**Background**

An integrator builds experimental structures from sawdust and glue. An operator spreads a loose layer in a bed 1.2 m square. Glue is then laid on it in lines, layer upon layer, to a depth of 0.5 m. The integrator needs a small tracked 3D printing robot that drives on the newest layer, carries the binder and lays these lines. It will be fitted to this one bed first, then changed for other binders.

**Goals**

- Carry 0.5 kg of binder (two parts wood glue, one part water) and lay up to 80 ml/min.
- Drive at 50 mm/s or more and run for 1 hour on a charge.
- Load the bed with no more than 2.5 kPa, as a mean over the tracks' footprint, when full.
- Climb the 10° loading ramp with a full load, without spilling.
- Straddle a ridge of loose sawdust 20 mm high and 100 mm wide.
- Let a blocked binder path be cleared at the bed with hand tools.

**Constraints**

- The bed's hatch is 340 mm wide and 160 mm high.
- Mass without binder: 2.0 kg at most, for lifting in one hand.
- An overhead camera steers the robot by a supplied black-on-white pattern, about 46 x 49 mm. It must lie level and in full view from above.
- The integrator's code runs on an Arduino Uno, with a radio module on its own shield. Both stay.
- The circuit that switches the binder's flow must be changeable without soldering.
- Indoors, in dust, chips and glue drips.
- Ten robots a year, at a cost of no more than €1,000 each.
- The maker is a small prototype workshop. Its desktop printers take parts up to 220 mm long, one technician does the assembly, and any tooling must pay for itself within one year's build.

The designer's answer:

**What the sawdust will carry**

I size for the heaviest robot allowed: 2.0 kg plus 0.5 kg of binder, or 24.5 N. At 2.5 kPa that needs 9,800 mm² of track on the bed. Two tracks 30 mm wide with 100 mm between the outer road wheels give 6,000 mm² and 4.1 kPa, which is too much. At 60 mm wide they give 12,000 mm² and 2.0 kPa.

The bed grows by 0.5 m. A lift axis would need that stroke, but the robot stands on every new layer, so the bed itself lifts it. The nozzle stays at a fixed 24 mm above the tracks' ground line, level with the keel, and clears the 20 mm ridge by 4 mm as long as the tracks do not sink.

The track centres are 222 mm apart. A short, wide stance makes skid steering easy: with a friction coefficient of 0.7, turning takes 0.7 × 24.5 N × 0.1 m / 4 / 0.222 m = 1.9 N a side. I put the nozzle only 10 mm behind the middle of the ground run, so a turn hardly swings it sideways.

**Eighty links and what drives them**

Moulded links would be cheap to repeat, but even a €3,000 mould adds €300 to each of the first ten robots, against an aim of €1,000. So the 80 links are printed in PETG, on 2 mm stainless pins. They stand on their rear edge to print without support, which puts the track's pull across the layers. The sprocket's 0.7 N m peak at an effective radius of 13.4 mm is 52 N. The front knuckles have 2.6 × 26.6 mm of plastic beside the pin, so they see 0.75 MPa.

For drive I assume a rolling resistance of 0.3 of the weight. Rolling, the 10° ramp and a turn together need about 7.7 N a side, or 0.10 N m at the sprocket. A 25 mm brushed gearmotor gives 0.5 N m at 43 rpm. Eight teeth at 10.5 mm pitch make 84 mm a turn, hence 60 mm/s. The spare torque is for packed sawdust and stiff hinges.

Hanging the sprocket on the motor shaft alone would be simplest. But 52 N at 33 mm from the gearbox boss is 1.7 N m, or 270 MPa in a 4 mm shaft before counting its flat. So the sprocket's far end runs in a 624 bearing in the outer plate, and a brass hexagon hub takes the torque at the near end.

Idlers and road wheels are one printed part, used eight times, each on two 624 bearings. I print them with undersized seats and bore these afterwards. Aluminium sleeves between the bearings, and spacers at either side, carry the clamping. The axle nuts go to about 500 N only, because the side plates are PETG. At the idler's slot, whose edge on the inner plate is bevelled, a spacer's flange has only about 24 mm² of plastic under it. That is 21 MPa, so these nuts need retightening. How often has to be tested; if the idler slips, the spacers need wider flanges. The slot gives 4 mm forward and 1.5 mm back for tension. I leave out a spring.

**A hull that is also the tank**

A bought bottle on a frame would need brackets, a floor outlet and a separate pump mount. One printed hull, 165 mm long, does all of that and fits the printers. It prints on its keel with 2.4 mm hopper walls, and the hopper is sealed with epoxy paint. PETG stands the water in the binder.

Two M5 rods tie the tracks to the hull below the hopper floor. Nuts tightened on plastic would lose their grip as it creeps. So the rods clamp only metal: a flanged bush in each inner plate and two aluminium struts that meet in the middle. Hull and plates sit on their spigots.

**Glue that must stop when told**

Gravity and a valve would be cheaper than a pump. But a brimful hopper stands 83 mm above the nozzle tip and a nearly empty one 15 mm, so the flow would fall with the level, and glue would set in the valve. A peristaltic pump meters by its speed, touches no binder except through its tube, and shuts the line when it stops because a roller pinches the tube. I choose one rated at 100 ml/min. Its motor hangs in a dry well in the nose.

The tube draws through a strainer with 0.5 mm slots. It returns to a standpipe in the hopper that leads down to a brass nozzle. No bore behind the strainer is under 2.5 mm. With the silicone plug pulled from the standpipe, a wire goes straight down from the hopper's rim and out of the 3 mm nozzle.

**Boards on the flanks**

The Uno, its shields and a breadboard make a stack 59 mm high. Laid over the hopper's 107 mm rim it would reach 166 mm, too tall for the hatch and in the way of filling. I lean the controls on one flank and the battery on the other, at 50°. The top is then 141 mm.

The breadboard holds the pump's MOSFET, flyback diode and fuse, so that circuit can be replugged. With the diode and fuse on the shield, changing them would take a soldering iron. A four-pin socket on the shield joins the breadboard to the pump's terminal. Two H-bridges on the driver shield limit each track motor to 0.8 A. The controller has its own cell, so a sagging drive pack does not reset it.

Running, the motors take 0.3 A each and the pump 0.4 A: 12 W at 12 V. With a converter at 87 % that is 13.8 W from the cells. Two 2 Ah cells in series hold 14.8 Wh, enough for 1.07 hours. If the pump stalls while both tracks are at their limit, the pack gives about 6 A, so I wire both 5 A poles of the main switch in parallel. That helps it to carry the current, not to break it.

I fit no encoders. On sawdust they would measure the track and not the ground, and the camera already sees the robot. Its pattern is engraved in an acrylic plate on a post over the tail. Motor and supply leads cross the tail in loops. Both supply leads go round the plate's front edge, because a lead straight across would hide a strip of the pattern. The pump's leads are tied to its motor and clipped to the cheek.

**Building and servicing it**

The hull gets its inserts, standpipe, nozzle and rods, then struts, bushes and the inner plates with their motors. Each running gear is built lying on its outer plate, with the axles standing up, and the track is closed with its last pin. It then slides onto the hub and into the inner plate, and four nuts hold it. It comes off the same way. Pump, tube, marker post and the two stacks follow.

**Check against the brief**

- Bed built up to 0.5 m: met, the robot rides up with it.
- 0.5 kg of binder: to be tested. I estimate 620 ml to the brim.
- 80 ml/min: to be tested with glue; the pump's rating is 100. The mixture's viscosity has to be measured first: at 80 ml/min the suction tube, about 0.25 m long, loses some 0.35 bar per 0.1 Pa s, so a thick mix needs a wider tube and pump. At 80 ml/min a filling lasts about 6 minutes.
- 50 mm/s: met, 60 at the motors' rated speed.
- 1 hour: to be tested. The calculated 1.07 hours leaves nothing for ageing cells, so larger drive cells must be chosen. The controller's own 3.7 Wh covers the hour even at its shield's full 2.5 W.
- Mean bed pressure: met, 2.0 kPa at the 2.5 kg allowed when full.
- Ramp: torque met, 0.10 N m of 0.5. Spilling is to be tested; I expect the open hopper to run over from about 17°.
- Ridge: width met, with 131 mm between the axle ends. Height to be tested. The keel is 24 mm up, so it touches the ridge once the tracks sink 4 mm; if they do, the hull must sit higher on the inner plates.
- Clearing the binder path: met. The strainer lifts out, and a wire clears standpipe and nozzle. With its tie cut the tube pulls off the barb, and the pump's cover unclips to change it.
- Hatch: met without covers, 303 mm over the bolt heads and 141 mm high. A plain box over the upright MOSFET would come within a few millimetres of the 160 mm, so the height with covers and stop button is to be checked.
- Mass: to be weighed with covers and stop button. I estimate 1.7 kg without them, which leaves 0.3 kg for them and the larger cells.
- Pattern in full view: met. It lies level, and no lead crosses above it.
- Uno and radio kept: met.
- Switching circuit changed without soldering: met. MOSFET, flyback diode and fuse all plug into the breadboard.
- Dust, chips and glue drips: missed, as nothing is sealed against dust. Each stack needs a removable cover. How it closes round the leads has to be worked out; the heat it traps and its mass have to be tested.
- Part length and tooling: met. The longest prints are the 184 mm side plates, and nothing needs a mould.
- €1,000: not costed; parts and hours have to be priced before release. Printed links, one wheel for eight places, the single hull and hobby boards serve it.

There is no stop button beyond the main switch, whose 5 A poles may fail to break 6 A. A latching stop button rated to break 10 A DC, above the converter's 8 A fuse, must replace it; it is bulkier, so a place in easy reach and outside the covers has to be worked out.

Two more points stay open. The side plates plough once the tracks sink 5.8 mm; if the ridge test shows that, their feet must be cut higher. The antenna lead reaches some 60 mm ahead of the right track, close to the bed, where it can catch, so it must be rerouted and clipped up.

**Bare boards and a weak stop**

The model that follows has neither the covers nor the stop button yet. Both hold up its release, the button for safety and the covers because the brief demands them.

design.py (build123d, millimetres) builds the pieces and their assembly, and ends with product, the parts list, where each made piece names the folder of its shop programs. Its other words: bodies: what moves as one, the first standing still; joins: how the copies of a body hold; joints: a tree, each at 0 in the pose drawn; loops: pins that close a linkage; rolls: how it runs on the floor; cables: drawn only; order: each copy with the way it comes from, and how far; show: about six seconds of the product at work; along: threaded on before the wire is fixed; yearly: how many are made in a year; spec: the ratings, loads, sizes and flows of such a product; drives: what moves each axis; tools: tool points with their payload. Part 1 of 3:

FILE: design.py
"""Tracked binder-printing robot: a hopper hull with a peristaltic pump, carried between two link tracks."""
from cmath import phase, rect
from math import acos, asin, atan, ceil, cos, degrees, pi, radians, sin, sqrt, tan

from build123d import *


RIGHT, LEFT = -1, 1
SIDES = (RIGHT, LEFT)
SIDE_NAME = {RIGHT: "right", LEFT: "left"}
ON_BASE = (Align.CENTER, Align.CENTER, Align.MIN)
FROM_TOP = (Align.CENTER, Align.CENTER, Align.MAX)
LEAD_IN = 0.4

# Standard parts
BEARING_BORE, BEARING_D, BEARING_W = 4, 13, 5  # 624-2Z
M3_CLEAR, M4_CLEAR, M5_CLEAR = 3.4, 4.3, 5.4
M3_INSERT_D, M3_INSERT_L = 4, 4  # heat-set insert
M4_INSERT_D, M4_INSERT_L = 5.6, 8.1  # hole and length of a Ruthex RX-M4x8.1, whose knurl melts into the wall
M4_SHORT_INSERT_L = 4  # Ruthex RX-M4Sx4.0
M6_INSERT_D, M6_INSERT_L = 8, 6.8  # hole and length of a Ruthex RX-M6x6.8
INSERT_ROOM = 1.5  # under an insert
BOSS_D = 9  # round an insert
M4_WASHER_T, M5_WASHER_T = 0.8, 1.2  # ISO 7089 M4, ISO 7093 M5
SUNK_HEAD = 2.24  # of an ISO 10642 screw, in diameters
PCB_T, GRID = 1.6, 2.54

# Track
GAUGE = 222
PITCH, LINK_W = 10.5, 60
BARREL_D, TREAD_H = 5, 4.2  # the tread lies TREAD_H outside the pins
LIP_L, LIP_H = 2, 0.8  # bevel of the tread's rear edge
LINK_GAP = 0.3
SLOT_Y, SLOT_W, SLOT_L = 15, 7, 3
REAR_KNUCKLES = ((0, 5), (SLOT_Y, 8), (27.5, 5))  # middle and width
PIN_D, PIN_L, PIN_EDGE = 2, LINK_W, 0.2  # pressed in flush
PIN_TIGHT, PIN_FREE = 1.95, 2.4  # the tight holes are drilled, the running ones stay as printed
PIN_SHIFT = 0.18  # the front holes lie back by so much, so that a taut track keeps its pitch
HORN_Y, HORN_W, HORN_H, HORN_TIP_L, HORN_LEAD = 25, 3, 3.2, 2.5, 0.8  # two guide horns straddle the wheels
LINKS, TEETH = 40, 8
BACK_BEND, FOLD = 5, 60  # how far a link bends against its neighbour
TOOTH_ANGLE = 360 / TEETH
PITCH_R = PITCH / 2 / sin(pi / TEETH)
END_X, END_Z = 78.8, 46.4  # the sprocket's axle, and the middle of the plates' round ends
GROUND_PIN = 27  # the pin in the middle of the ground run

# Wheels and side plates
DRUM_D, WHEEL_W, SHOULDER_W, SHOULDER_SLOPE = 20.3, 2 * (HORN_Y - LINK_GAP), 0.3, 35
TYRE_W, WAIST_D, WHEEL_BORE = 10, 14, 7.2  # chips pass under the waist; the bore centres the sleeve
TOOTH_R, TOOTH_ROOT_W, TOOTH_TIP_W, TOOTH_LEAD, POCKET_D = 14.4, 6.2, 2.2, 0.8, 5.4
ROAD_Z = TREAD_H + BARREL_D / 2 + DRUM_D / 2
ROAD_X = 50
PLATE_T, PLATE_SPAN = 5, 61
PLATE_END_R, PLATE_FOOT_R = 13, 11
RIM_LEAD = 0.8  # bevel of the plates' edges toward the track
IDLER_X = 75.2  # where the track is just taut
TENSION_BACK, TENSION_FORWARD = 1.5, 4  # slot of the idler's axle
POST_X, WINDOW_R = 8, 1.5
TOP_WINDOW = ((POST_X, 50), (66, 50), (66, 54.5), (POST_X, 54.5))
MID_WINDOW = ((POST_X, 32), (22, 32), (33, 24), (41, 27), (41, 42), (POST_X, 42))
FOOT_WINDOW = ((POST_X, 11), (31, 11), (18, 26), (POST_X, 26))
RAMP_WINDOW = ((47, 27), (61, 20), (72, 31), (66, 42), (47, 42))
INNER_WINDOW = ((-9, 27), (9, 27), (9, 42), (-9, 42))
INNER_Y = (GAUGE - PLATE_SPAN) / 2 - PLATE_T
OUTER_Y = (GAUGE + PLATE_SPAN) / 2
WHEEL_Y = (GAUGE - WHEEL_W) / 2
SPACER_L = (PLATE_SPAN - WHEEL_W) / 2
SPACER_FLANGE_D, SPACER_FLANGE_T, SLEEVE_D, SLEEVE_BORE = 10, 2, 6.5, 4.1
SLEEVE_L, SLEEVE_EDGE = WHEEL_W - 2 * BEARING_W, 0.2
SEAT_BOSS_D, SEAT_BOSS_H, SEAT_OPENING, SEAT_D = 18, 1.5, 10.5, BEARING_D - 0.06  # the bearing seats are bored
WHEEL_SEAT_L = BEARING_W + 0.2  # deeper than the bearing, so that the bolt clamps only the sleeve and inner rings
SPROCKET_W = WHEEL_W - SEAT_BOSS_H
AXLE_L = 80

# Track drive: the face of a 25D gearmotor
GEARMOTOR_D, GEARBOX_L, CAN_D, CAN_L = 25, 25, 24.4, 31
GEARMOTOR_HOLES, GEARMOTOR_BOSS_D, GEARMOTOR_BOSS_H = 17, 7, 2.5
SHAFT_D, SHAFT_L, SHAFT_FLAT, SHAFT_FLAT_L = 4, 12.5, 1.5, 9
HEX_AF, HUB_L, HUB_EDGE, HUB_PLAY = 12, 14, 1, 0.3
HUB_NECK_D, HUB_NECK_L = 11.6, 4.8  # the horns pass over the neck
HUB_Y, HUB_SOCKET = WHEEL_Y - HUB_NECK_L, HUB_L - HUB_NECK_L + HUB_PLAY
HUB_SCREW_Z = 3

# Hull: corners of its left half
HULL_WALL, RIM_W = 2.4, 2
RIM_Z, RIM_Y, CHINE_Z, CHINE_Y, KEEL_Z, KEEL_Y = 107, 35, 75, 62, 24, 20
RIM_TIP, RIM_FORE, RIM_AFT = (28, 0, RIM_Z), (11, RIM_Y, RIM_Z), (-62, RIM_Y, RIM_Z)
NOSE, CHEEK = (73, 31, 86), (47, 57, CHINE_Z)
CHINE_FORE, CHINE_AFT, STERN = (26, CHINE_Y, CHINE_Z), (-72, CHINE_Y, CHINE_Z), (-92, 24, 77)
KEEL_FORE, KEEL_AFT = (26, KEEL_Y, KEEL_Z), (-34, KEEL_Y, KEEL_Z)
FLOOR_Z, BULKHEAD_X, ROOF_SLOPE = 39, 48, 50
FLANK = degrees(acos((CHINE_Y - RIM_Y) / sqrt((CHINE_Y - RIM_Y) ** 2 + (RIM_Z - CHINE_Z) ** 2)))
STANDPIPE_X, STANDPIPE_TOP_D, STANDPIPE_FOOT_D, STANDPIPE_BORE = -10, 14, 24, 5
STANDPIPE_SOCKET, GLUE_GAP = 3, 0.2
PLUG_D, PLUG_L, PLUG_FLANGE_D, PLUG_FLANGE_T, PLUG_STEM_D, PLUG_KNOB_D, PLUG_H = 5.6, 6, 10, 1.5, 4.5, 6.5, 11
BRANCH_Z, BRANCH_LEAN, BRANCH_L, BRANCH_D, BRANCH_BORE = 50, 35, 28, 10, 3.5
SUMP = (-34, -13)  # where the strainer stands
SUMP_H, SUMP_WALL, SUMP_GAP = 4, 2, 3  # its ring on the floor
STRAINER_D, STRAINER_H, STRAINER_WALL, STRAINER_SLOT, STRAINER_SLOTS = 14, 12, 1, 0.5, 24
ROD_FORE, ROD_Z, ROD_L = 20, 31, 180
ROD_AFT = -28
ROD_XS = (ROD_AFT, ROD_FORE)
STRUT_D = 9
# Bushes and struts meet end to end, so that the rods clamp only metal; hull and plates sit on their spigots
STRUT_BORE, STRUT_Y, SPIGOT_D, SPIGOT_PLAY = M5_CLEAR, 17, 7.5, 0.2
BUSH_FLANGE_D, BUSH_FLANGE_T = 14, 2
STRUT_L = INNER_Y - BUSH_FLANGE_T

# Nozzle and tube fitting
NOZZLE_THREAD, NOZZLE_PITCH, NOZZLE_THREAD_L, NOZZLE_RELIEF_D, NOZZLE_RELIEF_L = 6, 1, 8, 4.7, 2
NOZZLE_Z = FLOOR_Z - STANDPIPE_SOCKET  # it screws into the standpipe's foot, and its tip is flush with the keel
NOZZLE_HEX_H, NOZZLE_L, NOZZLE_CONE_D, NOZZLE_TIP_D, NOZZLE_BORE, NOZZLE_WELL_D = 4, NOZZLE_Z - KEEL_Z, 10, 5, 3, 18.5
BARB_SHANK_D, BARB_PLAY, BARB_SHANK_L, BARB_COLLAR_D, BARB_COLLAR_T = 5.2, 0.3, 6, 7, 2
BARB_D, BARB_CREST_D, BARB_TIP_D, BARB_L, BARB_CONE_L, BARB_BORE = 3.5, 4.1, 3.1, 8, 3, 2.5
CUFF_D, CUFF_TAPER, TIE_BITE = 5.2, 2, 0.3  # the tube as a barb stretches it, and how far its tie draws it in

# Pump
PUMP_X, PUMP_Z = 66, 86
PUMP_HOLES, PUMP_FLANGE_T, PUMP_EAR_R = 48, 2.5, 4.5
PUMP_HEAD_D, PUMP_HEAD_H, PUMP_CAP_D, PUMP_H = 37, 17, 32, 24
PUMP_MOTOR_D, PUMP_MOTOR_L, PUMP_WELL_D = 28, 40, 30
PUMP_SHAFT_D, ROLLER_D, ROLLER_H = 3.2, 12, 8
BOOT_Z, BOOT_L, BOOT_WALL, BOOT_GRIP = 40, 10, 1, 0.8  # a cap over the motor's tags
PORT_Y, PORT_X, PORT_Z, PORT_TURN = 7, 18, 11, 50
TUBE_D, TUBE_BORE = 4.5, 2.5
OCCLUSION = 0.15  # the rollers squeeze the tube's two walls by this share
ROLLER_R = (ROLLER_D + PUMP_SHAFT_D) / 2 - 0.1
PUMP_RACE_R = ROLLER_R + ROLLER_D / 2 + (TUBE_D - TUBE_BORE) * (1 - OCCLUSION)
SUCTION_WAY = ((92, -2, 102), (89, 7, 111), (75, 20, 120), (50, 33, 126), (23, 37, 129), (-1, 29, 130), (-21, 16, 123), (-36, -1, 106), (-38, -10, 84))
DELIVERY_WAY = ((92, 14, 97), (90, 27, 99), (76, 36, 105), (51, 36, 116), (24, 32, 123), (-2, 21, 122), (-17, 14, 114), (-30, 9, 105), (-37, 3, 94))

# Marker
MARKER_X, MARKER_Z, MARKER_T, MARK_DEPTH, MARK_LINE = -88, 122.5, 3, 0.8, 2.5
MARKER_EDGE = ((-26, -27, 9), (22, -28, 10), (22, -12, 12), (26, -2, 12), (26, 28, 10), (-26, 28, 15))  # corners and their radii
MARKER_BORDER = ((-21, -22, 6), (-7, -22, 5), (-1, -19, 3), (4, -23, 5), (18, -23, 6), (18, -11, 8), (22, -2, 8), (22, 23, 7), (-22, 24, 12))
MARK_RINGS = ((-13, 14), (0, 14), (13, 14), (-13, 0), (0, 0), (13, 0))
MARK_DOTS = ((-15, -15), (-9, -14), (-3, -11), (6, -9), (6, -16), (12, -16))
RING_D, DOT_D = 9, 4
PYLON_X, PYLON_L, PYLON_W, PYLON_Z = -76, 11, 16, 110
LEG_T, LEG_Z, LEG_SCREW_Z, PAD_L, PAD_T = 6, 95, 105, 26, 2

# Both stacks. Places on a flank are x, then the way down from the rim, then the height above the flank.
MOUNT_H, CARRIER_T, CARRIER_BOSS_H = 5, 3, 3
MOUNTS = ((-45, -5), (11, 7), (11, 35), (-66, 35))
CARRIER_TOP = MOUNT_H + CARRIER_T
STACK_H = CARRIER_TOP + CARRIER_BOSS_H

# Control stack: Arduino Uno R3 outline, holes and headers
CONTROL_CARRIER = ((-66, 0), (-46, -11), (-20, 0), (16, 2), (16, 42), (9, 59), (-56, 59), (-71, 42))
UNO_AT = (-61, 57)
UNO_L, UNO_W = 68.6, 53.3
UNO_HOLES = ((13.97, 2.54), (66.04, 7.62), (66.04, 35.56), (15.24, 50.8))
UNO_REST_D = 4.5  # under the fourth hole, clear of the solder joint of the Uno R3's SCL pin
UNO_HEADERS = ((27.94, 2.54, 8), (50.8, 2.54, 6), (18.8, 50.8, 10), (45.72, 50.8, 8))  # first pin and number of pins
SOCKET_H, SOCKET_DEPTH, HEADER_PIN, HEADER_BODY_H = 8.5, 6, 0.64, 2.5
CONTACT_GRIP, RADIO_PIN = 0.02, 0.5  # a socket's spring stands in so far
LEVEL = PCB_T + SOCKET_H + HEADER_BODY_H
SHIELD_X, SHIELD_Y, SHIELD_L, SHIELD_W = 5.5, -5.5, 65, 60
SHIELD_PIN_HOLE = 1
SHIELD_H = STACK_H + 3 * LEVEL
SUPPLY_PLUG, LEFT_PLUG, RIGHT_PLUG = (9.5, 28), (9.5, 19), (9.5, 11)
PUMP_TERMINAL, MOSFET_SOCKET, RESERVOIR_PADS = (66, 31), (49.2, 8), (44.5, 8)
BREADBOARD_AT, BREADBOARD_L, BREADBOARD_W, BREADBOARD_H = (36.5, 31), 46, 35, 8.5  # 170 points, between the header rows
BREADBOARD_COLUMNS, BREADBOARD_ROWS, BREADBOARD_HOLES = 17, (*range(-5, 0), *range(1, 6)), 37
BREADBOARD_TOP = SHIELD_H + PCB_T + BREADBOARD_H
POINT_W, POINT_DEPTH = 0.8, 5
LOGIC_CELL, LOGIC_CELL_AT = (50, 34, 6), (39, 26.5)  # 603450 pouch
LOGIC_SWITCH_X = 7  # the battery shield's on/off switch, at its upper edge
RADIO_AT, RADIO_ROWS, RADIO_SOCKET_H = (12, 27), 22, 4  # XBee socket

# Power stack
POWER_CARRIER = ((-69, 1), (-46, -11), (-20, 1), (22, 1), (22, 54), (-71, 54))
DECK_T, DECK_X0, DECK_X1, TONGUE_X, DECK_U, DECK_W = 3, -68, 22, 52, 31, 56
POST_AFT, POST_MID, POST_FORE, POST_SPAN = -63, -43, 17, 33
PILLAR_D, LONG_PILLAR, SHORT_PILLAR = 7, 14, 9
CELL_DECK_H = STACK_H + LONG_PILLAR
TOP_DECK_H = CELL_DECK_H + DECK_T + LONG_PILLAR
CONVERTER_H = TOP_DECK_H + DECK_T + SHORT_PILLAR
CELL, CELL_X = (60, 50, 6), -26  # 605060 pouch
TIE_X, TIE_W, TIE_T = (-35, -17), 3.6, 1
SWITCH_X, SWITCH_HOLE = 35, 6.2
SWITCH_POLES = (-2.4, 2.4)  # its two rows of tags
LEAD_HOLE_X, LEAD_HOLE_D = 24, 6
CHARGER_X, CHARGER_Y, MODULE = 38, 18, (28, 17, 1.2)  # the charger below the switch, the protection board above it
CONVERTER_X0, CONVERTER_X1, CONVERTER_W = -47, 25, 41
CONVERTER_IN, CONVERTER_OUT = (19.5, 0), (-41.5, 0)

# Wiring
PACK_WIRE_D, SUPPLY_WIRE_D, WIRE_D, JUMPER_D = 1.8, 1.6, 1.4, 1  # 20, 22, 24 and 26 AWG
PLUG_PITCH, SUPPLY_PITCH, TERMINAL_PITCH, PUMP_TERMINAL_PITCH = 2, 2.5, 5, 3.5  # JST PH, JST XH, and the screw terminals
MOTOR_TAG_L, MOTOR_TAG_SPAN, PUMP_TAG_SPAN = 4, 18, 20
LEAD_TIE_W, MOTOR_TIE_Y, PUMP_TIE_Z = 2.5, 28, 52  # ties that relieve the solder tags
CLIP_L, CLIP_T, CLIP_W = 12, 1.5, 5  # holds the pump's leads to the cheek
RED_SUPPLY_WAY = ((-66, 84, 130), (-74, 54, 122), (-66, 32, 115), (-60, 10, 112), (-63, -24, 112), (-72, -44, 114), (-82, -68, 114))  # round the front of the marker
BLACK_SUPPLY_WAY = ((-64, 88, 136), (-68, 62, 134), (-62, 40, 126), (-58, 14, 117), (-62, -28, 116), (-73, -54, 120))
RIGHT_RED_WAY = ((-96, -40, 48), (-108, -52, 55), (-124, -68, 56), (-117, -81, 62), (-92, -80, 74))
RIGHT_BLACK_WAY = ((-96, -36, 52), (-101, -30, 66), (-105, -32, 80), (-115, -52, 75), (-108, -70, 72), (-88, -78, 80))
LEFT_RED_WAY = ((-97, 37, 47), (-102, 28, 50), (-102, 2, 60), (-102, -20, 82), (-92, -44, 94), (-84, -70, 92))
LEFT_BLACK_WAY = ((-96, 37, 50), (-100, 28, 55), (-97, 2, 70), (-96, -18, 88), (-85, -42, 98), (-79, -66, 102))
PUMP_BOW_WAY = ((64, -18, 60), (58, -28, 63))
PUMP_FLANK_WAY = ((37, -51, 61), (27, -56, 64), (20, -62, 68), (19, -78, 81), (17, -88, 94))
ANTENNA_WAY = ((-74, -76, 88), (-62, -69, 63), (-44, -73, 44), (0, -74, 42), (50, -74, 40), (77, -74, 39), (98, -74, 44), (122, -74, 45), (144, -90, 36), (155, -106, 27))


def across(side, x, y, z):
    """A place on a side of the robot, its own z pointing outward along the axles."""
    return Location((x, side * y, z), (-90 * side, 0, 0))


def on_flank(side, x, down, height):
    """A place on a sloping flank of the hull, its own z square to the flank."""
    return Location((0, side * RIM_Y, RIM_Z), (-side * FLANK, 0, 0)) * Location((x, side * down, height))


def on_uno(x, y, height):
    """A place in the control stack, from the corner of the Uno."""
    return on_flank(RIGHT, *UNO_AT, height) * Location((x, y, 0))


def ramp(pin, x):
    """The heading from a pin to the end wheel at x. Points of a track are x + z j."""
    to_axle = complex(x, END_Z) - pin
    return phase(to_axle) - asin(PITCH_R / abs(to_axle))


def half_track(start, x):
    """The pins from one on the ground at start, round the road wheel and the end wheel at x, and back along the top."""
    foot = complex(start + PITCH * ceil((ROAD_X - start) / PITCH), TREAD_H)
    knee = foot + rect(PITCH, min(ramp(foot, x), 2 * atan((foot.real - ROAD_X) / (ROAD_Z - TREAD_H))))
    rise = ramp(knee, x)
    wrap = [complex(x, END_Z) + rect(PITCH_R, rise - pi / 2 + (pi - rise) * k / 200) for k in range(201)]
    pins = [complex(start, TREAD_H)]
    path = [*pins, foot, knee, *wrap, complex(-x, END_Z + PITCH_R)]
    for a, b in zip(path, path[1:]):
        way = (b - a) / abs(b - a)
        while abs(b - pins[-1]) > PITCH:
            last = (pins[-1] - a) / way
            pins.append(a + way * (last.real + sqrt(PITCH ** 2 - last.imag ** 2)))
    return pins


def track_pins(turn):
    """A track's pins once the sprocket has turned so far. The little slack that it has gathers at the idler."""
    passed, rest = divmod(turn, TOOTH_ANGLE)
    pocket = rect(1, radians(90 + TOOTH_ANGLE - rest))
    start, reach, half = 0, IDLER_X, LINKS // 2
    for _ in range(30):
        rear, front = [-p.conjugate() for p in half_track(-start, END_X)], half_track(start, reach)
        start -= PITCH_R * phase((rear[LINKS - 1 - GROUND_PIN] - complex(-END_X, END_Z)) / pocket)
        reach += (rear[half] - front[half]).real / 2
    pins = rear[:half] + front[half:0:-1]
    return [pins[(k + int(passed) - GROUND_PIN) % LINKS] for k in range(LINKS)]


def headings(turn=0):
    pins = track_pins(turn)
    return [-degrees(phase(b - a)) for a, b in zip(pins, pins[1:] + pins[:1])]


def link_places(side):
    """The links of a track, round from the top of the sprocket."""
    return [Location((pin.real, side * GAUGE / 2, pin.imag), (0, heading, 0)) for pin, heading in zip(track_pins(0), headings())]


def turned(outline):
    """A half section of (radius, z) points, ready to revolve about z."""
    with BuildSketch(Plane.XZ) as half:
        Polygon(*outline, align=None)
    return half.sketch


def ring_outline(bore, outside, length, edge):
    return [(bore / 2, 0), (outside / 2 - edge, 0), (outside / 2, edge), (outside / 2, length - edge), (outside / 2 - edge, length), (bore / 2, length)]


def seat_outline(z, way, depth, bore):
    """The room of a bearing that goes in at z: lead-in, seat, and a shoulder that slopes away to the bore so that it prints either way up."""
    r, floor = SEAT_D / 2, z + way * depth
    top = floor + way * (r - SHOULDER_W - bore / 2) / tan(radians(SHOULDER_SLOPE))
    return [(0, z), (r + LEAD_IN, z), (r, z + way * LEAD_IN), (r, floor), (r - SHOULDER_W, floor), (bore / 2, top), (0, top)]


def waist_outline(z0, z1):
    """The waist of a drum between two heights, with flanks that print."""
    flank = (DRUM_D - WAIST_D) / 2
    return [(DRUM_D / 2, z0), (WAIST_D / 2, z0 + flank), (WAIST_D / 2, z1 - flank), (DRUM_D / 2, z1)]


# ---- Track ----

def make_track_link():
    r, front = BARREL_D / 2, PITCH - BARREL_D / 2 - LINK_GAP
    rear = sorted({(way * y, w) for y, w in REAR_KNUCKLES for way in (1, -1)})
    gaps = [(a + wa / 2, b - wb / 2) for (a, wa), (b, wb) in zip(rear, rear[1:])]
    with BuildPart() as link:
        with BuildSketch(Plane.XZ):
            Polygon((0, -r), (front, -r), (front, TREAD_H), (LIP_L - r, TREAD_H), (-r, TREAD_H - LIP_H), (-r, 0), (0, 0), align=None)
            Circle(r)
        extrude(amount=LINK_W / 2, both=True)
        for y0, y1 in gaps:  # a socket behind and a knuckle in front
            with Locations((0, (y0 + y1) / 2, 0)):
                Box(BARREL_D + 2 * LINK_GAP, y1 - y0, BARREL_D + 2 * LINK_GAP, mode=Mode.SUBTRACT)
                with Locations((r + LINK_GAP, 0, -r)):
                    Box(2 * LEAD_IN, y1 - y0, 2 * LEAD_IN, rotation=(0, 45, 0), mode=Mode.SUBTRACT)
            with BuildSketch(Plane.XZ.offset(-(y0 + y1) / 2)):
                with Locations((PITCH - r, 0)):
                    SlotCenterToCenter(BARREL_D, BARREL_D)
                with Locations((PITCH - PIN_SHIFT, 0)):
                    Circle(PIN_FREE / 2, mode=Mode.SUBTRACT)
            extrude(amount=(y1 - y0) / 2 - LINK_GAP, both=True)
        for y in (-SLOT_Y, SLOT_Y):  # room for a tooth, and the slot that lets the grains out
            with BuildSketch(Plane.XZ.offset(-y)):
                Polygon((0, -r), (front, -r), (front, TREAD_H), (front - SLOT_L, TREAD_H), (front - SLOT_L, r), (r, r), (r, 0), (0, 0), align=None)
                Circle(r, mode=Mode.SUBTRACT)
            extrude(amount=SLOT_W / 2, both=True, mode=Mode.SUBTRACT)
        with Locations((front, LINK_W / 2, 0), (front, -LINK_W / 2, 0)):  # clipped corners
            Box(r, r, 2 * TREAD_H, rotation=(0, 0, 45), mode=Mode.SUBTRACT)
        for way in (1, -1):  # guide horns, and the lead-in of the pin
            with BuildSketch(Plane.XY.offset(-r)):
                with Locations((front / 2, way * (HORN_Y + HORN_W / 2))):
                    Rectangle(front, HORN_W)
            with BuildSketch(Plane.XY.offset(-r - HORN_H)):
                with Locations((HORN_H + HORN_TIP_L / 2, way * (HORN_Y + (HORN_W + HORN_LEAD) / 2))):
                    Rectangle(HORN_TIP_L, HORN_W - HORN_LEAD)
            loft(ruled=True)
            with Locations(Location((0, way * LINK_W / 2, 0), (90 * way, 0, 0))):
                Cone(PIN_TIGHT / 2 + LEAD_IN, PIN_TIGHT / 2, LEAD_IN, align=ON_BASE, mode=Mode.SUBTRACT)
        Cylinder(PIN_TIGHT / 2, LINK_W, rotation=(90, 0, 0), mode=Mode.SUBTRACT)
        Cylinder(PIN_FREE / 2, 2 * gaps[-1][0], rotation=(90, 0, 0), mode=Mode.SUBTRACT)
    return link.part


def make_track_pin():
    with BuildPart() as pin:
        Cylinder(PIN_D / 2, PIN_L, rotation=(90, 0, 0))
        chamfer(pin.edges().filter_by(GeomType.CIRCLE), PIN_EDGE)
    return pin.part


def make_sprocket():
    """A drum with two rows of teeth. Each tooth slopes on its outer side, on which it is printed."""
    with BuildSketch() as tooth:
        with Locations((0, PITCH_R)):
            Circle(PITCH - POCKET_D / 2)
        with Locations((PITCH_R * sin(2 * pi / TEETH), PITCH_R * cos(2 * pi / TEETH))):
            Circle(PITCH - POCKET_D / 2, mode=Mode.INTERSECT)
    r, rows = DRUM_D / 2, []
    for z in (WHEEL_W / 2 - SLOT_Y - TOOTH_ROOT_W / 2, WHEEL_W / 2 + SLOT_Y - TOOTH_ROOT_W / 2):
        rows.append([(r, z), (TOOTH_R - 2 * TOOTH_LEAD, z), (TOOTH_R, z + TOOTH_LEAD), (TOOTH_R, z + TOOTH_TIP_W), (r, z + TOOTH_ROOT_W)])
    drum, waist = ring_outline(0, DRUM_D, SPROCKET_W, LEAD_IN), waist_outline(WHEEL_W / 2 - SLOT_Y + SLOT_W / 2, WHEEL_W / 2 + SLOT_Y - SLOT_W / 2)
    with BuildPart() as sprocket:
        revolve(turned(drum[:3] + rows[0] + waist + rows[1] + drum[3:]), Axis.Z)
        with BuildSketch():
            RegularPolygon(PITCH_R, TEETH)
            with PolarLocations(0, TEETH):
                add(tooth.sketch)
            with PolarLocations(PITCH_R, TEETH):
                Circle(POCKET_D / 2, mode=Mode.SUBTRACT)
        extrude(amount=SPROCKET_W, mode=Mode.INTERSECT)
        with BuildSketch():
            RegularPolygon((HEX_AF + HUB_PLAY) / 2, 6, major_radius=False)
        extrude(amount=HUB_SOCKET, mode=Mode.SUBTRACT)
        chamfer(sprocket.faces().sort_by(Axis.Z)[0].inner_wires()[0].edges(), LEAD_IN)
        with Locations((0, 0, SPROCKET_W)):
            Cylinder(M4_INSERT_D / 2, M4_INSERT_L + 2 * INSERT_ROOM, align=FROM_TOP, mode=Mode.SUBTRACT)
    return sprocket.part


def make_track_wheel():
    """Idler and road wheel alike: a waisted drum on two bearings."""
    drum = ring_outline(WHEEL_BORE, DRUM_D, WHEEL_W, LEAD_IN)
    with BuildPart() as wheel:
        revolve(turned(drum[:3] + waist_outline(TYRE_W, WHEEL_W - TYRE_W) + drum[3:]), Axis.Z)
        revolve(turned(seat_outline(0, 1, WHEEL_SEAT_L, WHEEL_BORE)), Axis.Z, mode=Mode.SUBTRACT)
        revolve(turned(seat_outline(WHEEL_W, -1, WHEEL_SEAT_L, WHEEL_BORE)), Axis.Z, mode=Mode.SUBTRACT)
    return wheel.part


def plate_blank(windows):
    """The side plate's trapezium round the axles, with its windows and axle holes."""
    end, foot = Vector(END_X, END_Z), Vector(ROAD_X, ROAD_Z)
    run = end - foot
    out = run.normalized().rotate(Axis.Z, -degrees(acos((PLATE_FOOT_R - PLATE_END_R) / run.length)))
    with BuildSketch() as plate:
        Polygon((0, ROAD_Z - PLATE_FOOT_R), foot - (0, PLATE_FOOT_R), foot + out * PLATE_FOOT_R, end + out * PLATE_END_R, end + (0, PLATE_END_R), (0, END_Z + PLATE_END_R), align=None)
        with Locations(end):
            Circle(PLATE_END_R)
        with Locations(foot):
            Circle(PLATE_FOOT_R)
            Circle(M4_CLEAR / 2, mode=Mode.SUBTRACT)
        mirror(about=Plane.YZ)
        for corners in windows:
            with BuildSketch(mode=Mode.PRIVATE) as window:
                Polygon(*corners, align=None)
                fillet(window.vertices(), WINDOW_R)
                mirror(about=Plane.YZ)
            add(window.sketch, mode=Mode.SUBTRACT)
        with Locations((IDLER_X + (TENSION_FORWARD - TENSION_BACK) / 2, END_Z)):
            SlotCenterToCenter(TENSION_BACK + TENSION_FORWARD, M4_CLEAR, mode=Mode.SUBTRACT)
    return plate.sketch


def make_right_outer_plate():
    with BuildPart() as plate:
        extrude(plate_blank((TOP_WINDOW, MID_WINDOW, FOOT_WINDOW, RAMP_WINDOW)), amount=PLATE_T, dir=(0, 0, 1))
        chamfer(plate.faces().sort_by(Axis.Z)[0].outer_wire().edges(), RIM_LEAD)
        with Locations((0, ROAD_Z, PLATE_T)):  # the insert of the middle axle, which draws it against its spacer
            Hole(M4_INSERT_D / 2)
        with Locations((-END_X, END_Z, 0)):  # the sprocket's outer bearing
            Cylinder(SEAT_BOSS_D / 2, SEAT_BOSS_H, align=FROM_TOP)
            Cylinder(SEAT_OPENING / 2, PLATE_T, align=ON_BASE, mode=Mode.SUBTRACT)
            add(seat_room(), mode=Mode.SUBTRACT)
    return plate.part


def seat_room():
    with BuildPart() as room:
        revolve(turned(seat_outline(-SEAT_BOSS_H, 1, BEARING_W, SEAT_OPENING)), Axis.Z)
    return room.part


def make_right_inner_plate():
    with BuildPart() as plate:
        extrude(plate_blank((TOP_WINDOW, RAMP_WINDOW, INNER_WINDOW)), amount=PLATE_T, dir=(0, 0, 1))
        with Locations((0, ROAD_Z, PLATE_T)):
            Hole(M4_CLEAR / 2)
        chamfer(plate.faces().sort_by(Axis.Z)[-1].edges(), RIM_LEAD)
        with Locations(*[(x, ROD_Z, PLATE_T) for x in ROD_XS]):
            Hole((SPIGOT_D + SPIGOT_PLAY) / 2)
        with Locations((-END_X, END_Z, PLATE_T)):
            Hole(GEARMOTOR_BOSS_D / 2 + 0.1)
            with GridLocations(0, GEARMOTOR_HOLES, 1, 2):
                CounterSinkHole(M3_CLEAR / 2, 3 * SUNK_HEAD / 2, counter_sink_angle=90)
    return plate.part


def other_hand(part):
    with BuildPart() as mirrored:
        add(part)
        mirror(about=Plane.XZ, mode=Mode.REPLACE)
    return mirrored.part


def make_left_outer_plate():
    return other_hand(make_right_outer_plate())


def make_left_inner_plate():
    return other_hand(make_right_inner_plate())


def make_drive_hub():
    with BuildPart() as hub:
        with BuildSketch():
            RegularPolygon(HEX_AF / 2, 6, major_radius=False)
        extrude(amount=HUB_L)
        neck, head = ring_outline(SHAFT_D, HUB_NECK_D, HUB_L, LEAD_IN), ring_outline(SHAFT_D, HEX_AF + 2 * HUB_EDGE, HUB_L, HUB_EDGE)
        revolve(turned(neck[:3] + [(HUB_NECK_D / 2, HUB_NECK_L), (HEX_AF / 2 + HUB_EDGE, HUB_NECK_L)] + head[3:]), Axis.Z, mode=Mode.INTERSECT)
        with Locations(Plane.XZ.offset(-HEX_AF / 2) * Location((0, HUB_SCREW_Z))):
            Cylinder(1.5, HEX_AF / 2, align=ON_BASE, mode=Mode.SUBTRACT)  # M3 for the set screw
    return hub.part


def make_axle_spacer():
    with BuildPart() as spacer:
        Cylinder(SPACER_FLANGE_D / 2, SPACER_FLANGE_T, align=ON_BASE)
        Cylinder(SLEEVE_D / 2, SPACER_L, align=ON_BASE)
        Hole(SLEEVE_BORE / 2)
    return spacer.part


def make_bearing_sleeve():
    with BuildPart() as sleeve:
        revolve(turned(ring_outline(SLEEVE_BORE, SLEEVE_D, SLEEVE_L, SLEEVE_EDGE)), Axis.Z)
        chamfer(sleeve.edges().filter_by(GeomType.CIRCLE).group_by(SortBy.RADIUS)[0], LEAD_IN)
    return sleeve.part


def make_strut():
    """Its spigot meets that of the other side in the middle of the hull."""
    spigot, tube = ring_outline(STRUT_BORE, SPIGOT_D, STRUT_L, SLEEVE_EDGE), ring_outline(STRUT_BORE, STRUT_D, STRUT_L, SLEEVE_EDGE)
    with BuildPart() as strut:
        revolve(turned(spigot[:3] + [(SPIGOT_D / 2, STRUT_Y), (STRUT_D / 2, STRUT_Y)] + tube[3:]), Axis.Z)
    return strut.part


def make_plate_bush():
    with BuildPart() as bush:
        Cylinder(BUSH_FLANGE_D / 2, BUSH_FLANGE_T, align=FROM_TOP)
        Cylinder(SPIGOT_D / 2, PLATE_T, align=ON_BASE)
        chamfer(bush.edges().sort_by(Axis.Z)[-1], SLEEVE_EDGE)
        Hole(STRUT_BORE / 2)
    return bush.part


# ---- Hull ----

def opposite(corner):
    return (corner[0], -corner[1], corner[2])


def facets(*triangles):
    """The planes through these corners and through their mirror images, looking out of the hull."""
    planes = []
    for triangle in triangles:
        for corners in (triangle, [opposite(c) for c in triangle]):
            a, b, c = map(Vector, corners)
            normal = (b - a).cross(c - a)
            planes.append(Plane(a, z_dir=normal if normal.dot(a - (STANDPIPE_X, 0, CHINE_Z)) > 0 else -normal))
    return planes


def faceted(planes, bottom):
    with BuildPart() as block:
        with Locations((0, 0, bottom)):
            Box(-3 * STERN[0], 3 * CHINE_Y, RIM_Z - bottom, align=ON_BASE)
        for plane in planes:
            split(bisect_by=plane, keep=Keep.BOTTOM)
    return block.part


def eared(r, ear, far):
    """A circle drawn out to a smaller one that lies far along y."""
    s = (r - ear) / far
    c = sqrt(1 - s * s)
    with BuildSketch() as shape:
        Polygon((r * c, r * s), (ear * c, far + ear * s), (-ear * c, far + ear * s), (-r * c, r * s), align=None)
        with Locations((0, far)):
            Circle(ear)
        Circle(r)
    return shape.sketch


def pump_flange(room=0):
    """The lozenge of the pump's flange."""
    with BuildSketch() as flange:
        add(eared(PUMP_HEAD_D / 2 + room, PUMP_EAR_R + room, PUMP_HOLES / 2))
        mirror(about=Plane.XZ)
    return flange.sketch


STANDPIPE_PLACE = Location((STANDPIPE_X, 0, FLOOR_Z))
BRANCH = Location((0, 0, BRANCH_Z - FLOOR_Z), (0, -BRANCH_LEAN, 0))
BARB_PLACE = STANDPIPE_PLACE * BRANCH * Location((0, 0, BRANCH_L))
NOZZLE_PLACE, STRAINER_PLACE = Location((STANDPIPE_X, 0, NOZZLE_Z)), Location((*SUMP, FLOOR_Z))
CHEEK_CORNERS = [Vector(opposite(corner)) for corner in (CHEEK, NOSE, KEEL_FORE)]
CLIP_PLACE = Plane(sum(CHEEK_CORNERS, Vector()) / 3, x_dir=CHEEK_CORNERS[0] - CHEEK_CORNERS[1], z_dir=facets((CHEEK, NOSE, KEEL_FORE))[1].z_dir).location
PYLON_FACE = Location((PYLON_X, 0, LEG_SCREW_Z), (0, -90, 0))
PUMP_EARS = [Location((PUMP_X, side * PUMP_HOLES / 2, PUMP_Z)) for side in SIDES]


def make_hull():
    walls = facets(
        (RIM_FORE, RIM_AFT, CHINE_FORE), (RIM_FORE, CHEEK, CHINE_FORE), (RIM_FORE, NOSE, CHEEK),
        (RIM_AFT, STERN, CHINE_AFT), (RIM_AFT, opposite(RIM_AFT), STERN),
        (CHINE_AFT, CHINE_FORE, KEEL_FORE), (CHINE_FORE, CHEEK, KEEL_FORE), (CHEEK, NOSE, KEEL_FORE), (NOSE, opposite(NOSE), KEEL_FORE),
        (STERN, CHINE_AFT, KEEL_AFT), (STERN, opposite(STERN), KEEL_AFT))
    deck = facets((RIM_TIP, RIM_FORE, NOSE))
    roof = facets((RIM_TIP, RIM_FORE, tuple(Vector(RIM_TIP) + (Vector(RIM_FORE) - RIM_TIP).cross(Vector(0, 0, 1)).normalized() - (0, 0, tan(radians(ROOF_SLOPE))))))
    tank = faceted([p.offset(-HULL_WALL) for p in walls + roof] + [Plane.YZ.offset(BULKHEAD_X)], FLOOR_Z)
    skin = faceted(walls + deck, KEEL_Z)
    insert_hole = M3_INSERT_L + INSERT_ROOM
    with BuildPart() as hull:
        add(skin)
        with Locations((PYLON_X, 0, PYLON_Z)):  # pylon of the marker
            Box(PYLON_L, PYLON_W, PYLON_Z - STERN[2] - PYLON_L, align=(Align.MIN, Align.CENTER, Align.MAX))
        add(tank, mode=Mode.SUBTRACT)
        with BuildSketch(Plane.XY.offset(RIM_Z)):  # mouth of the hopper
            Polygon(*[c[:2] for c in (RIM_TIP, RIM_FORE, RIM_AFT, opposite(RIM_AFT), opposite(RIM_FORE))], align=None)
            offset(amount=-RIM_W, kind=Kind.INTERSECTION)
        extrude(amount=-2 * HULL_WALL, mode=Mode.SUBTRACT)

        for side in SIDES:  # bosses of the stacks; the top one is a lug on the rim
            with BuildSketch(Plane(on_flank(side, 0, 0, MOUNT_H))):
                with Locations(*[(x, side * u) for x, u in MOUNTS]):
                    Circle(BOSS_D / 2)
                with Locations((MOUNTS[0][0], 0)):
                    SlotCenterToCenter(-2 * MOUNTS[0][1], BOSS_D, rotation=90)
            extrude(amount=-MOUNT_H - RIM_W)
            with Locations(*[on_flank(side, x, u, MOUNT_H) for x, u in MOUNTS]):
                Cylinder(M3_INSERT_D / 2, insert_hole, align=FROM_TOP, mode=Mode.SUBTRACT)

        with Locations((STANDPIPE_X, 0, FLOOR_Z)):  # socket of the standpipe
            Cylinder(STANDPIPE_FOOT_D / 2 + GLUE_GAP, STANDPIPE_SOCKET, align=FROM_TOP, mode=Mode.SUBTRACT)
            Cylinder(NOZZLE_WELL_D / 2, FLOOR_Z - KEEL_Z, align=FROM_TOP, mode=Mode.SUBTRACT)  # guards the nozzle, and takes its socket wrench
        with Locations(STRAINER_PLACE):  # ring round the strainer's foot
            Cylinder(STRAINER_D / 2 + SUMP_WALL, SUMP_H, align=ON_BASE)
            Cone(STRAINER_D / 2 + LINK_GAP, STRAINER_D / 2 + 2 * LINK_GAP, SUMP_H, align=ON_BASE, mode=Mode.SUBTRACT)
            with PolarLocations(0, 2, angular_range=180):
                Box(STRAINER_D + 2 * SUMP_WALL + 1, SUMP_GAP, SUMP_H, align=ON_BASE, mode=Mode.SUBTRACT)

        with Locations((PUMP_X, 0, PUMP_Z)):  # seat of the pump, and the dry well of its motor
            add(pump_pocket(), mode=Mode.SUBTRACT)
            Cylinder(PUMP_WELL_D / 2, PUMP_Z - KEEL_Z, align=FROM_TOP, mode=Mode.SUBTRACT)
        with Locations(*PUMP_EARS):
            Cylinder(M3_INSERT_D / 2, insert_hole - 0.5, align=FROM_TOP, mode=Mode.SUBTRACT)
        with Locations(PYLON_FACE):
            Cylinder(M3_INSERT_D / 2, insert_hole + 1, align=FROM_TOP, mode=Mode.SUBTRACT)

        extrude(rod_holes(SPIGOT_D + SPIGOT_PLAY, 0), amount=CHINE_Y, both=True, mode=Mode.SUBTRACT)  # the cross rods pass under the floor
        for side in SIDES:
            extrude(rod_holes(STRUT_D + 0.4, side * STRUT_Y), amount=CHINE_Y, dir=(0, side, 0), mode=Mode.SUBTRACT)
    return hull.part


def rod_holes(d, y):
    """Lying holes, roofed at 45 degrees to print."""
    r = d / 2
    shoulder, ridge = r / sqrt(2), r * (sqrt(2) - 1)
    with BuildSketch(Plane.XZ.offset(-y)) as holes:
        with Locations(*[(x, ROD_Z) for x in ROD_XS]):
            Circle(r)
            Polygon((shoulder, shoulder), (ridge - 0.3, r + 0.3), (0.3 - ridge, r + 0.3), (-shoulder, shoulder), align=None)
    return holes.sketch


def make_standpipe():
    """Leads the binder from its side branch down to the nozzle. Its top is plugged, so that the pump forces the binder through.

    With the plug pulled a wire clears pipe and nozzle, and with the tube pulled, barb and branch."""
    foot, bore = STANDPIPE_FOOT_D / 2, STANDPIPE_BORE / 2
    with BuildPart() as pipe:
        revolve(turned([(0, -STANDPIPE_SOCKET), (foot - LEAD_IN, -STANDPIPE_SOCKET), (foot, LEAD_IN - STANDPIPE_SOCKET), (foot, 0),
                        (STANDPIPE_TOP_D / 2, RIM_Z - FLOOR_Z), (0, RIM_Z - FLOOR_Z)]), Axis.Z)
        fillet(pipe.edges().sort_by(Axis.Z)[-1], 1.5)
        with Locations(BRANCH):
            Cylinder(BRANCH_D / 2, BRANCH_L, align=ON_BASE)
            Cylinder(BRANCH_BORE / 2, BRANCH_L, align=ON_BASE, mode=Mode.SUBTRACT)
            with Locations((0, 0, BRANCH_L)):
                Cylinder(BARB_SHANK_D / 2, BARB_SHANK_L + 1, align=FROM_TOP, mode=Mode.SUBTRACT)
        insert, depth = M6_INSERT_D / 2, NOZZLE_THREAD_L + INSERT_ROOM - STANDPIPE_SOCKET
        revolve(turned([(0, -STANDPIPE_SOCKET), (insert, -STANDPIPE_SOCKET), (insert, depth), (bore, depth + INSERT_ROOM),
                        (bore, RIM_Z - FLOOR_Z - LEAD_IN), (bore + LEAD_IN, RIM_Z - FLOOR_Z), (0, RIM_Z - FLOOR_Z)]), Axis.Z, mode=Mode.SUBTRACT)
    return pipe.part


def pump_pocket():
    with BuildPart() as pocket:
        extrude(pump_flange(1), amount=PUMP_H, dir=(0, 0, 1))
    return pocket.part


def make_nozzle():
    r, bore, tip = NOZZLE_THREAD / 2, NOZZLE_BORE / 2, NOZZLE_TIP_D / 2
    with BuildPart() as nozzle:
        with BuildSketch(Plane.XY.offset(-NOZZLE_L)):
            RegularPolygon(HEX_AF / 2, 6, major_radius=False)
        extrude(amount=NOZZLE_L + NOZZLE_THREAD_L)
        revolve(turned([
            (bore, -NOZZLE_L), (tip, -NOZZLE_L), (NOZZLE_CONE_D / 2, -NOZZLE_HEX_H), (HEX_AF, -NOZZLE_HEX_H), (HEX_AF, 0), (NOZZLE_RELIEF_D / 2, 0),
            (NOZZLE_RELIEF_D / 2, NOZZLE_RELIEF_L), (r, NOZZLE_RELIEF_L), (r, NOZZLE_THREAD_L - 1), (r - 1, NOZZLE_THREAD_L), (bore, NOZZLE_THREAD_L)]), Axis.Z, mode=Mode.INTERSECT)
    return nozzle.part


def barb_outline(z):
    """A barb that stands on a shoulder at z. Its bore is as wide as the tube's."""
    crest = z + BARB_L - BARB_CONE_L
    return [(BARB_D / 2, z), (BARB_D / 2, crest), (BARB_CREST_D / 2, crest), (BARB_TIP_D / 2, z + BARB_L), (BARB_BORE / 2, z + BARB_L)]


def make_tube_barb():
    shank, collar = (BARB_SHANK_D - BARB_PLAY) / 2, BARB_COLLAR_D / 2
    with BuildPart() as barb:
        revolve(turned([
            (BARB_BORE / 2, -BARB_SHANK_L), (shank - LEAD_IN, -BARB_SHANK_L), (shank, LEAD_IN - BARB_SHANK_L), (shank, 0), (collar, 0), (collar, BARB_COLLAR_T),
            *barb_outline(BARB_COLLAR_T)]), Axis.Z)
    return barb.part


def rounded_outline(corners):
    with BuildSketch() as outline:
        with BuildLine():
            FilletPolyline(*[(x, y) for x, y, r in corners], radius=[r for x, y, r in corners], close=True)
        make_face()
    return outline.sketch


def make_marker():
    """The plate by whose black-filled rings and dots the camera reads the robot's place and heading."""
    border = rounded_outline(MARKER_BORDER)
    outside, inside = offset(border, MARK_LINE / 2), offset(border, -MARK_LINE / 2)
    with BuildPart() as marker:
        extrude(rounded_outline(MARKER_EDGE), amount=MARKER_T, dir=(0, 0, -1))
        with BuildSketch():
            add(outside)
            add(inside, mode=Mode.SUBTRACT)
            with Locations(*MARK_RINGS):
                Circle(RING_D / 2)
                Circle(RING_D / 2 - MARK_LINE, mode=Mode.SUBTRACT)
            with Locations(*MARK_DOTS):
                Circle(DOT_D / 2)
        extrude(amount=MARK_DEPTH, dir=(0, 0, -1), mode=Mode.SUBTRACT)
    return marker.part


def make_marker_post():
    """A pad for the marker on a leg that rests on the hull's pylon."""
    top, foot = MARKER_Z - MARKER_T - PYLON_Z, LEG_Z - PYLON_Z
    with BuildPart() as post:
        with BuildSketch(Plane.XZ):
            Polygon((LEG_T - PAD_L, top), (LEG_T - PAD_L, top - PAD_T), (-2 * LEG_T, top - PAD_T), (-LEG_T, top - PAD_T - LEG_T), (-LEG_T, foot),
                    (0, foot), (0, 0), (LEG_T, 0), (LEG_T, top), align=None)
        extrude(amount=PYLON_W / 2, both=True)
        with Locations((0, 0, LEG_SCREW_Z - PYLON_Z)):
            Cylinder(M3_CLEAR / 2, 2 * LEG_T, rotation=(0, 90, 0), mode=Mode.SUBTRACT)
    return post.part


# ---- Carriers, decks and boards ----

UNO_POSTS = [(UNO_AT[0] + x, UNO_AT[1] - y) for x, y in UNO_HOLES]
POST_US = (DECK_U - POST_SPAN / 2, DECK_U + POST_SPAN / 2)
DECK_POSTS = [(x, u) for x in (POST_AFT, POST_FORE) for u in POST_US]
CONVERTER_POSTS = [(x, u) for x in (POST_MID, POST_FORE) for u in POST_US]


def carrier(side, outline, posts):
    with BuildPart() as plate:
        with BuildSketch() as shape:
            Polygon(*[(x, side * u) for x, u in outline], align=None)
            fillet(shape.vertices(), 4)
            with Locations(*[(x, side * u) for x, u in MOUNTS]):
                Circle(M3_CLEAR / 2, mode=Mode.SUBTRACT)
            with Locations((-26, side * DECK_U)):  # window
                RectangleRounded(44, 24, 4, mode=Mode.SUBTRACT)
        extrude(amount=CARRIER_T, dir=(0, 0, 1))
        with Locations(*[(x, side * u, 0) for x, u in posts]):
            Cylinder(BOSS_D / 2 - 0.5, CARRIER_T + CARRIER_BOSS_H, align=ON_BASE)
            Cylinder(M3_INSERT_D / 2, CARRIER_T + CARRIER_BOSS_H, align=ON_BASE, mode=Mode.SUBTRACT)
    return plate.part


def make_control_carrier():
    x, u = UNO_POSTS[3]
    with BuildPart() as plate:
        add(carrier(RIGHT, CONTROL_CARRIER, UNO_POSTS[:3]))
        with Locations((x, RIGHT * u, 0)):
            Cylinder(UNO_REST_D / 2, CARRIER_T + CARRIER_BOSS_H, align=ON_BASE)
    return plate.part


def make_power_carrier():
    return carrier(LEFT, POWER_CARRIER, DECK_POSTS)


def deck_blank(x1, post_xs):
    with BuildSketch() as deck:
        with Locations(((DECK_X0 + x1) / 2, 0)):
            RectangleRounded(x1 - DECK_X0, DECK_W, 3)
        with Locations(*[(x, u - DECK_U) for x in post_xs for u in POST_US]):
            Circle(M3_CLEAR / 2, mode=Mode.SUBTRACT)
    return deck.sketch


def make_cell_deck():
    with BuildPart() as deck:
        with BuildSketch():
            add(deck_blank(TONGUE_X, (POST_AFT, POST_FORE)))
            with Locations(*[(x, way * DECK_W / 2) for x in TIE_X for way in (1, -1)]):  # notches for the ties
                Rectangle(TIE_W + 1, DECK_W - CELL[1], mode=Mode.SUBTRACT)
            with Locations((SWITCH_X, 0)):
                Circle(SWITCH_HOLE / 2, mode=Mode.SUBTRACT)
            with Locations((LEAD_HOLE_X, 0)):
                Circle(LEAD_HOLE_D / 2, mode=Mode.SUBTRACT)
        extrude(amount=DECK_T)
    return deck.part


def make_top_deck():
    with BuildPart() as deck:
        extrude(deck_blank(DECK_X1, (POST_AFT, POST_MID, POST_FORE)), amount=DECK_T)
    return deck.part


def make_converter_board():
    with BuildPart() as board:
        with BuildSketch():
            with Locations(((CONVERTER_X0 + CONVERTER_X1) / 2, 0)):
                Rectangle(CONVERTER_X1 - CONVERTER_X0, CONVERTER_W)
            with Locations(*[(x, u - DECK_U) for x, u in CONVERTER_POSTS]):
                Circle(1.6, mode=Mode.SUBTRACT)
        extrude(amount=PCB_T)
    return board.part


def header_pins(x, y, count):
    return [(x + k * GRID, y) for k in range(count)]


UNO_PINS = [pin for header in UNO_HEADERS for pin in header_pins(*header)]


def make_driver_shield():
    with BuildPart() as board:
        with BuildSketch():
            with Locations((SHIELD_X, SHIELD_Y)):
                Rectangle(SHIELD_L, SHIELD_W, align=Align.MIN)
            with Locations(*UNO_PINS, *header_pins(*MOSFET_SOCKET, 4)):
                Circle(SHIELD_PIN_HOLE / 2, mode=Mode.SUBTRACT)
        extrude(amount=PCB_T)
    return board.part

# ---- Bought units ----

def blocks(*boxes):
    """Boxes (x, y, z of the middle of the underside, then length, width, height) as one shape."""
    with BuildPart() as parts:
        for x, y, z, *size in boxes:
            with Locations((x, y, z)):
                Box(*size, align=ON_BASE)
    return parts.part


def uno_board(parts, stacking):
    """A board of the Uno's outline with its sockets; a stacking one has long pins below."""
    with BuildPart() as board:
        with BuildSketch():
            Polygon((0, 0), (66, 0), (66, 2.5), (UNO_L, 5), (UNO_L, 38), (66, 40.5), (66, 52), (64.5, UNO_W), (0, UNO_W), align=None)
            with Locations(*UNO_HOLES):
                Circle(1.6, mode=Mode.SUBTRACT)
        extrude(amount=PCB_T)
        add(blocks(*[(x + (n - 1) * GRID / 2, y, PCB_T, n * GRID, GRID, SOCKET_H) for x, y, n in UNO_HEADERS], *parts))
        with Locations(*[(x, y, PCB_T + SOCKET_H) for x, y in UNO_PINS]):
            Box(HEADER_PIN - CONTACT_GRIP, HEADER_PIN - CONTACT_GRIP, SOCKET_DEPTH, align=FROM_TOP, mode=Mode.SUBTRACT)
        if stacking:
            with Locations(*UNO_PINS):
                Box(HEADER_PIN, HEADER_PIN, HEADER_BODY_H + SOCKET_DEPTH, align=FROM_TOP)
    return board.part


def make_controller():
    usb, jack, chip, crystal = (1.8, 38, PCB_T, 16, 12, 10.5), (5, 7.6, PCB_T, 11.5, 9, 10.5), (46, 16.5, PCB_T, 35.5, 10, 7), (19, 26, PCB_T, 11, 4.5, 3.5)
    return uno_board((usb, jack, chip, crystal), False)


def make_battery_shield():
    usb, socket, coil = (3.5, 39, PCB_T, 9, 7.5, 4), (5, 14, PCB_T, 7.5, 8, 5.5), (8, 27, PCB_T, 6, 6, 3)
    switch, slider = (LOGIC_SWITCH_X, UNO_W - 2, PCB_T, 8.5, 4, 3.5), (LOGIC_SWITCH_X, UNO_W + 1, PCB_T + 1, 1.5, 2, 1.5)
    return uno_board((usb, socket, coil, switch, slider), True)


def make_radio_shield():
    rows = [(RADIO_AT[0], RADIO_AT[1] + way * RADIO_ROWS / 2, PCB_T, 20, 2, RADIO_SOCKET_H) for way in (1, -1)]
    with BuildPart() as shield:
        add(uno_board((*rows, (50, 40, PCB_T, 9, 4, 3.5), (34, 16, PCB_T, 6.5, 3.5, 1.8)), True))
        with Locations((*RADIO_AT, PCB_T + RADIO_SOCKET_H)):
            with GridLocations(2, RADIO_ROWS, 10, 2):
                Box(RADIO_PIN - CONTACT_GRIP, RADIO_PIN - CONTACT_GRIP, 3, align=FROM_TOP, mode=Mode.SUBTRACT)
    return shield.part


def make_radio():
    with BuildPart() as radio:
        with BuildSketch():
            Polygon((11, -12.2), (11, 12.2), (-10.5, 12.2), (-16.6, 6), (-16.6, -6), (-10.5, -12.2), align=None)
        extrude(amount=1)
        add(blocks((1, 0, 1, 16, 17, 1.8)))
        with GridLocations(2, RADIO_ROWS, 10, 2):
            Box(RADIO_PIN, RADIO_PIN, 3, align=FROM_TOP)
    return radio.part


def make_header(count, below=HEADER_BODY_H + SOCKET_DEPTH):
    """A socket strip on top of the shield, whose pins are soldered underneath and reach so far below."""
    pins = header_pins(0, 0, count)
    with BuildPart() as header:
        add(blocks(((count - 1) * GRID / 2, 0, PCB_T, count * GRID, GRID, SOCKET_H)))
        with Locations(*[(x, y, PCB_T) for x, y in pins]):
            Box(HEADER_PIN, HEADER_PIN, PCB_T + below, align=FROM_TOP)
        with Locations(*[(x, y, PCB_T + SOCKET_H) for x, y in pins]):
            Box(JUMPER_D, JUMPER_D, SOCKET_DEPTH, align=FROM_TOP, mode=Mode.SUBTRACT)
    return header.part


def tie_point(column, row):
    """Rows count from the gutter, five on each side."""
    return ((column - (BREADBOARD_COLUMNS - 1) / 2) * GRID, (row + (0.5 if row > 0 else -0.5)) * GRID)


def on_breadboard(column, row, lift=0):
    return on_uno(*BREADBOARD_AT, BREADBOARD_TOP + lift) * Location(tie_point(column, row))


def make_breadboard():
    with BuildPart() as board:
        with BuildSketch():
            RectangleRounded(BREADBOARD_L, BREADBOARD_W, 1.5)
        extrude(amount=BREADBOARD_H)
        with BuildSketch(Plane.XY.offset(BREADBOARD_H)):
            with Locations(*[tie_point(c, r) for c in range(BREADBOARD_COLUMNS) for r in BREADBOARD_ROWS]):
                Rectangle(POINT_W - CONTACT_GRIP, POINT_W - CONTACT_GRIP)
            Rectangle(BREADBOARD_HOLES, GRID)
            with GridLocations(BREADBOARD_HOLES, 0, 2, 1):
                Circle(2.2)
        extrude(amount=-POINT_DEPTH, mode=Mode.SUBTRACT)
        with GridLocations(BREADBOARD_HOLES, 0, 2, 1):  # its mounting holes
            Hole(1.1)
    return board.part


def legs(*spots):
    """Leads that stand in the breadboard and reach up to a height."""
    return blocks(*[(x, y, -POINT_DEPTH, POINT_W, POINT_W, POINT_DEPTH + height) for x, y, height in spots])


def make_reservoir_capacitor():
    d, length = 10, 20
    with BuildPart() as capacitor:
        with Locations((-GRID - length / 2, 0, d / 2)):
            Cylinder(d / 2, length, rotation=(0, 90, 0))
        fillet(capacitor.edges().filter_by(GeomType.CIRCLE), 1)
        add(blocks(*[((x - GRID) / 2, y, d / 2 - POINT_W, x + GRID + POINT_W, POINT_W, POINT_W) for x, y in ((0, -GRID), (GRID, GRID))]))
        add(legs((0, -GRID, d / 2), (GRID, GRID, d / 2)))
    return capacitor.part


def make_mosfet():
    with BuildPart() as mosfet:  # TO-220, upright
        add(blocks((0, 0.4, 2, 10, 4.4, 9), (0, 2, 2, 10, 1.2, 15)))
        with Locations((0, 2, 14)):
            Cylinder(1.8, 2, rotation=(90, 0, 0), mode=Mode.SUBTRACT)
        add(legs((-GRID, 0, 2), (0, 0, 2), (GRID, 0, 2)))
    return mosfet.part


def make_flyback_diode():
    """DO-41, upright on one lead; the other is bent down beside it."""
    with BuildPart() as diode:
        with Locations((-GRID, 0, 2)):
            Cylinder(1.35, 5.2, align=ON_BASE)
        add(blocks((0, 0, 7.2, 2 * GRID + POINT_W, POINT_W, POINT_W)))
        add(legs((-GRID, 0, 2), (GRID, 0, 8)))
    return diode.part


def make_pump_fuse():
    """Its leads straddle the breadboard's gutter."""
    span = 3 * GRID
    with BuildPart() as fuse:
        add(blocks((0, -span / 2, 2, 3.1, 7.9, 13.7)))
        add(legs((0, 0, 2), (0, -span, 2)))
    return fuse.part


def make_pouch_cell(length, width, thickness):
    with BuildPart() as cell:
        Box(length, width, thickness, align=ON_BASE)
        fillet(cell.edges().filter_by(Axis.X), 1)
    return cell.part


def make_cable_tie():
    """Holds both drive cells to their deck."""
    width, height = CELL[1], 2 * CELL[2] + DECK_T
    with BuildPart() as tie:
        with BuildSketch(Plane.YZ):
            RectangleRounded(width + 2 * TIE_T, height + 2 * TIE_T, 1 + TIE_T)
            RectangleRounded(width, height, 1, mode=Mode.SUBTRACT)
        extrude(amount=TIE_W / 2, both=True)
        add(blocks((0, 6 - width / 2, -height / 2 - 4, 6, 5, 4)))
    return tie.part


def make_lead_tie(d):
    """A cable tie that holds a pair of leads to a round part of diameter d."""
    with BuildPart() as tie:
        with BuildSketch():
            add(eared(d / 2 + TIE_T, WIRE_D + TIE_T, (d + TIE_T) / 2))
            add(eared(d / 2, WIRE_D, (d + TIE_T) / 2), mode=Mode.SUBTRACT)
        extrude(amount=LEAD_TIE_W / 2, both=True)
        with Locations((0, d / 2 + WIRE_D + TIE_T, 0)):
            Box(4.5, 3.5, 4.5, align=(Align.CENTER, Align.MIN, Align.CENTER))
    return tie.part


def make_tube_tie():
    with BuildPart() as tie:
        Cylinder((CUFF_D - TIE_BITE) / 2 + TIE_T, LEAD_TIE_W)
        with Locations((0, CUFF_D / 2, 0)):
            Box(4.5, 3.5, 4.5, align=(Align.CENTER, Align.MIN, Align.CENTER))
        Hole((CUFF_D - TIE_BITE) / 2)
    return tie.part


def make_lead_clip():
    with BuildPart() as clip:
        Box(CLIP_L, CLIP_L, CLIP_T, align=ON_BASE)
        with Locations((0, 0, CLIP_T)):
            Box(CLIP_W, 2 * WIRE_D + 2 * CLIP_T, WIRE_D + CLIP_T, align=ON_BASE)
            Box(CLIP_W, 2 * WIRE_D + LINK_GAP, WIRE_D + LINK_GAP, align=ON_BASE, mode=Mode.SUBTRACT)
    return clip.part


def make_charger():
    top = MODULE[2]
    socket, coil, chip = (11, 0, top, 7.5, 9, 3.2), (0, 3, top, 6.5, 6.5, 4), (-1, -4, top, 4, 4, 1)
    return blocks((0, 0, 0, *MODULE), socket, coil, chip)
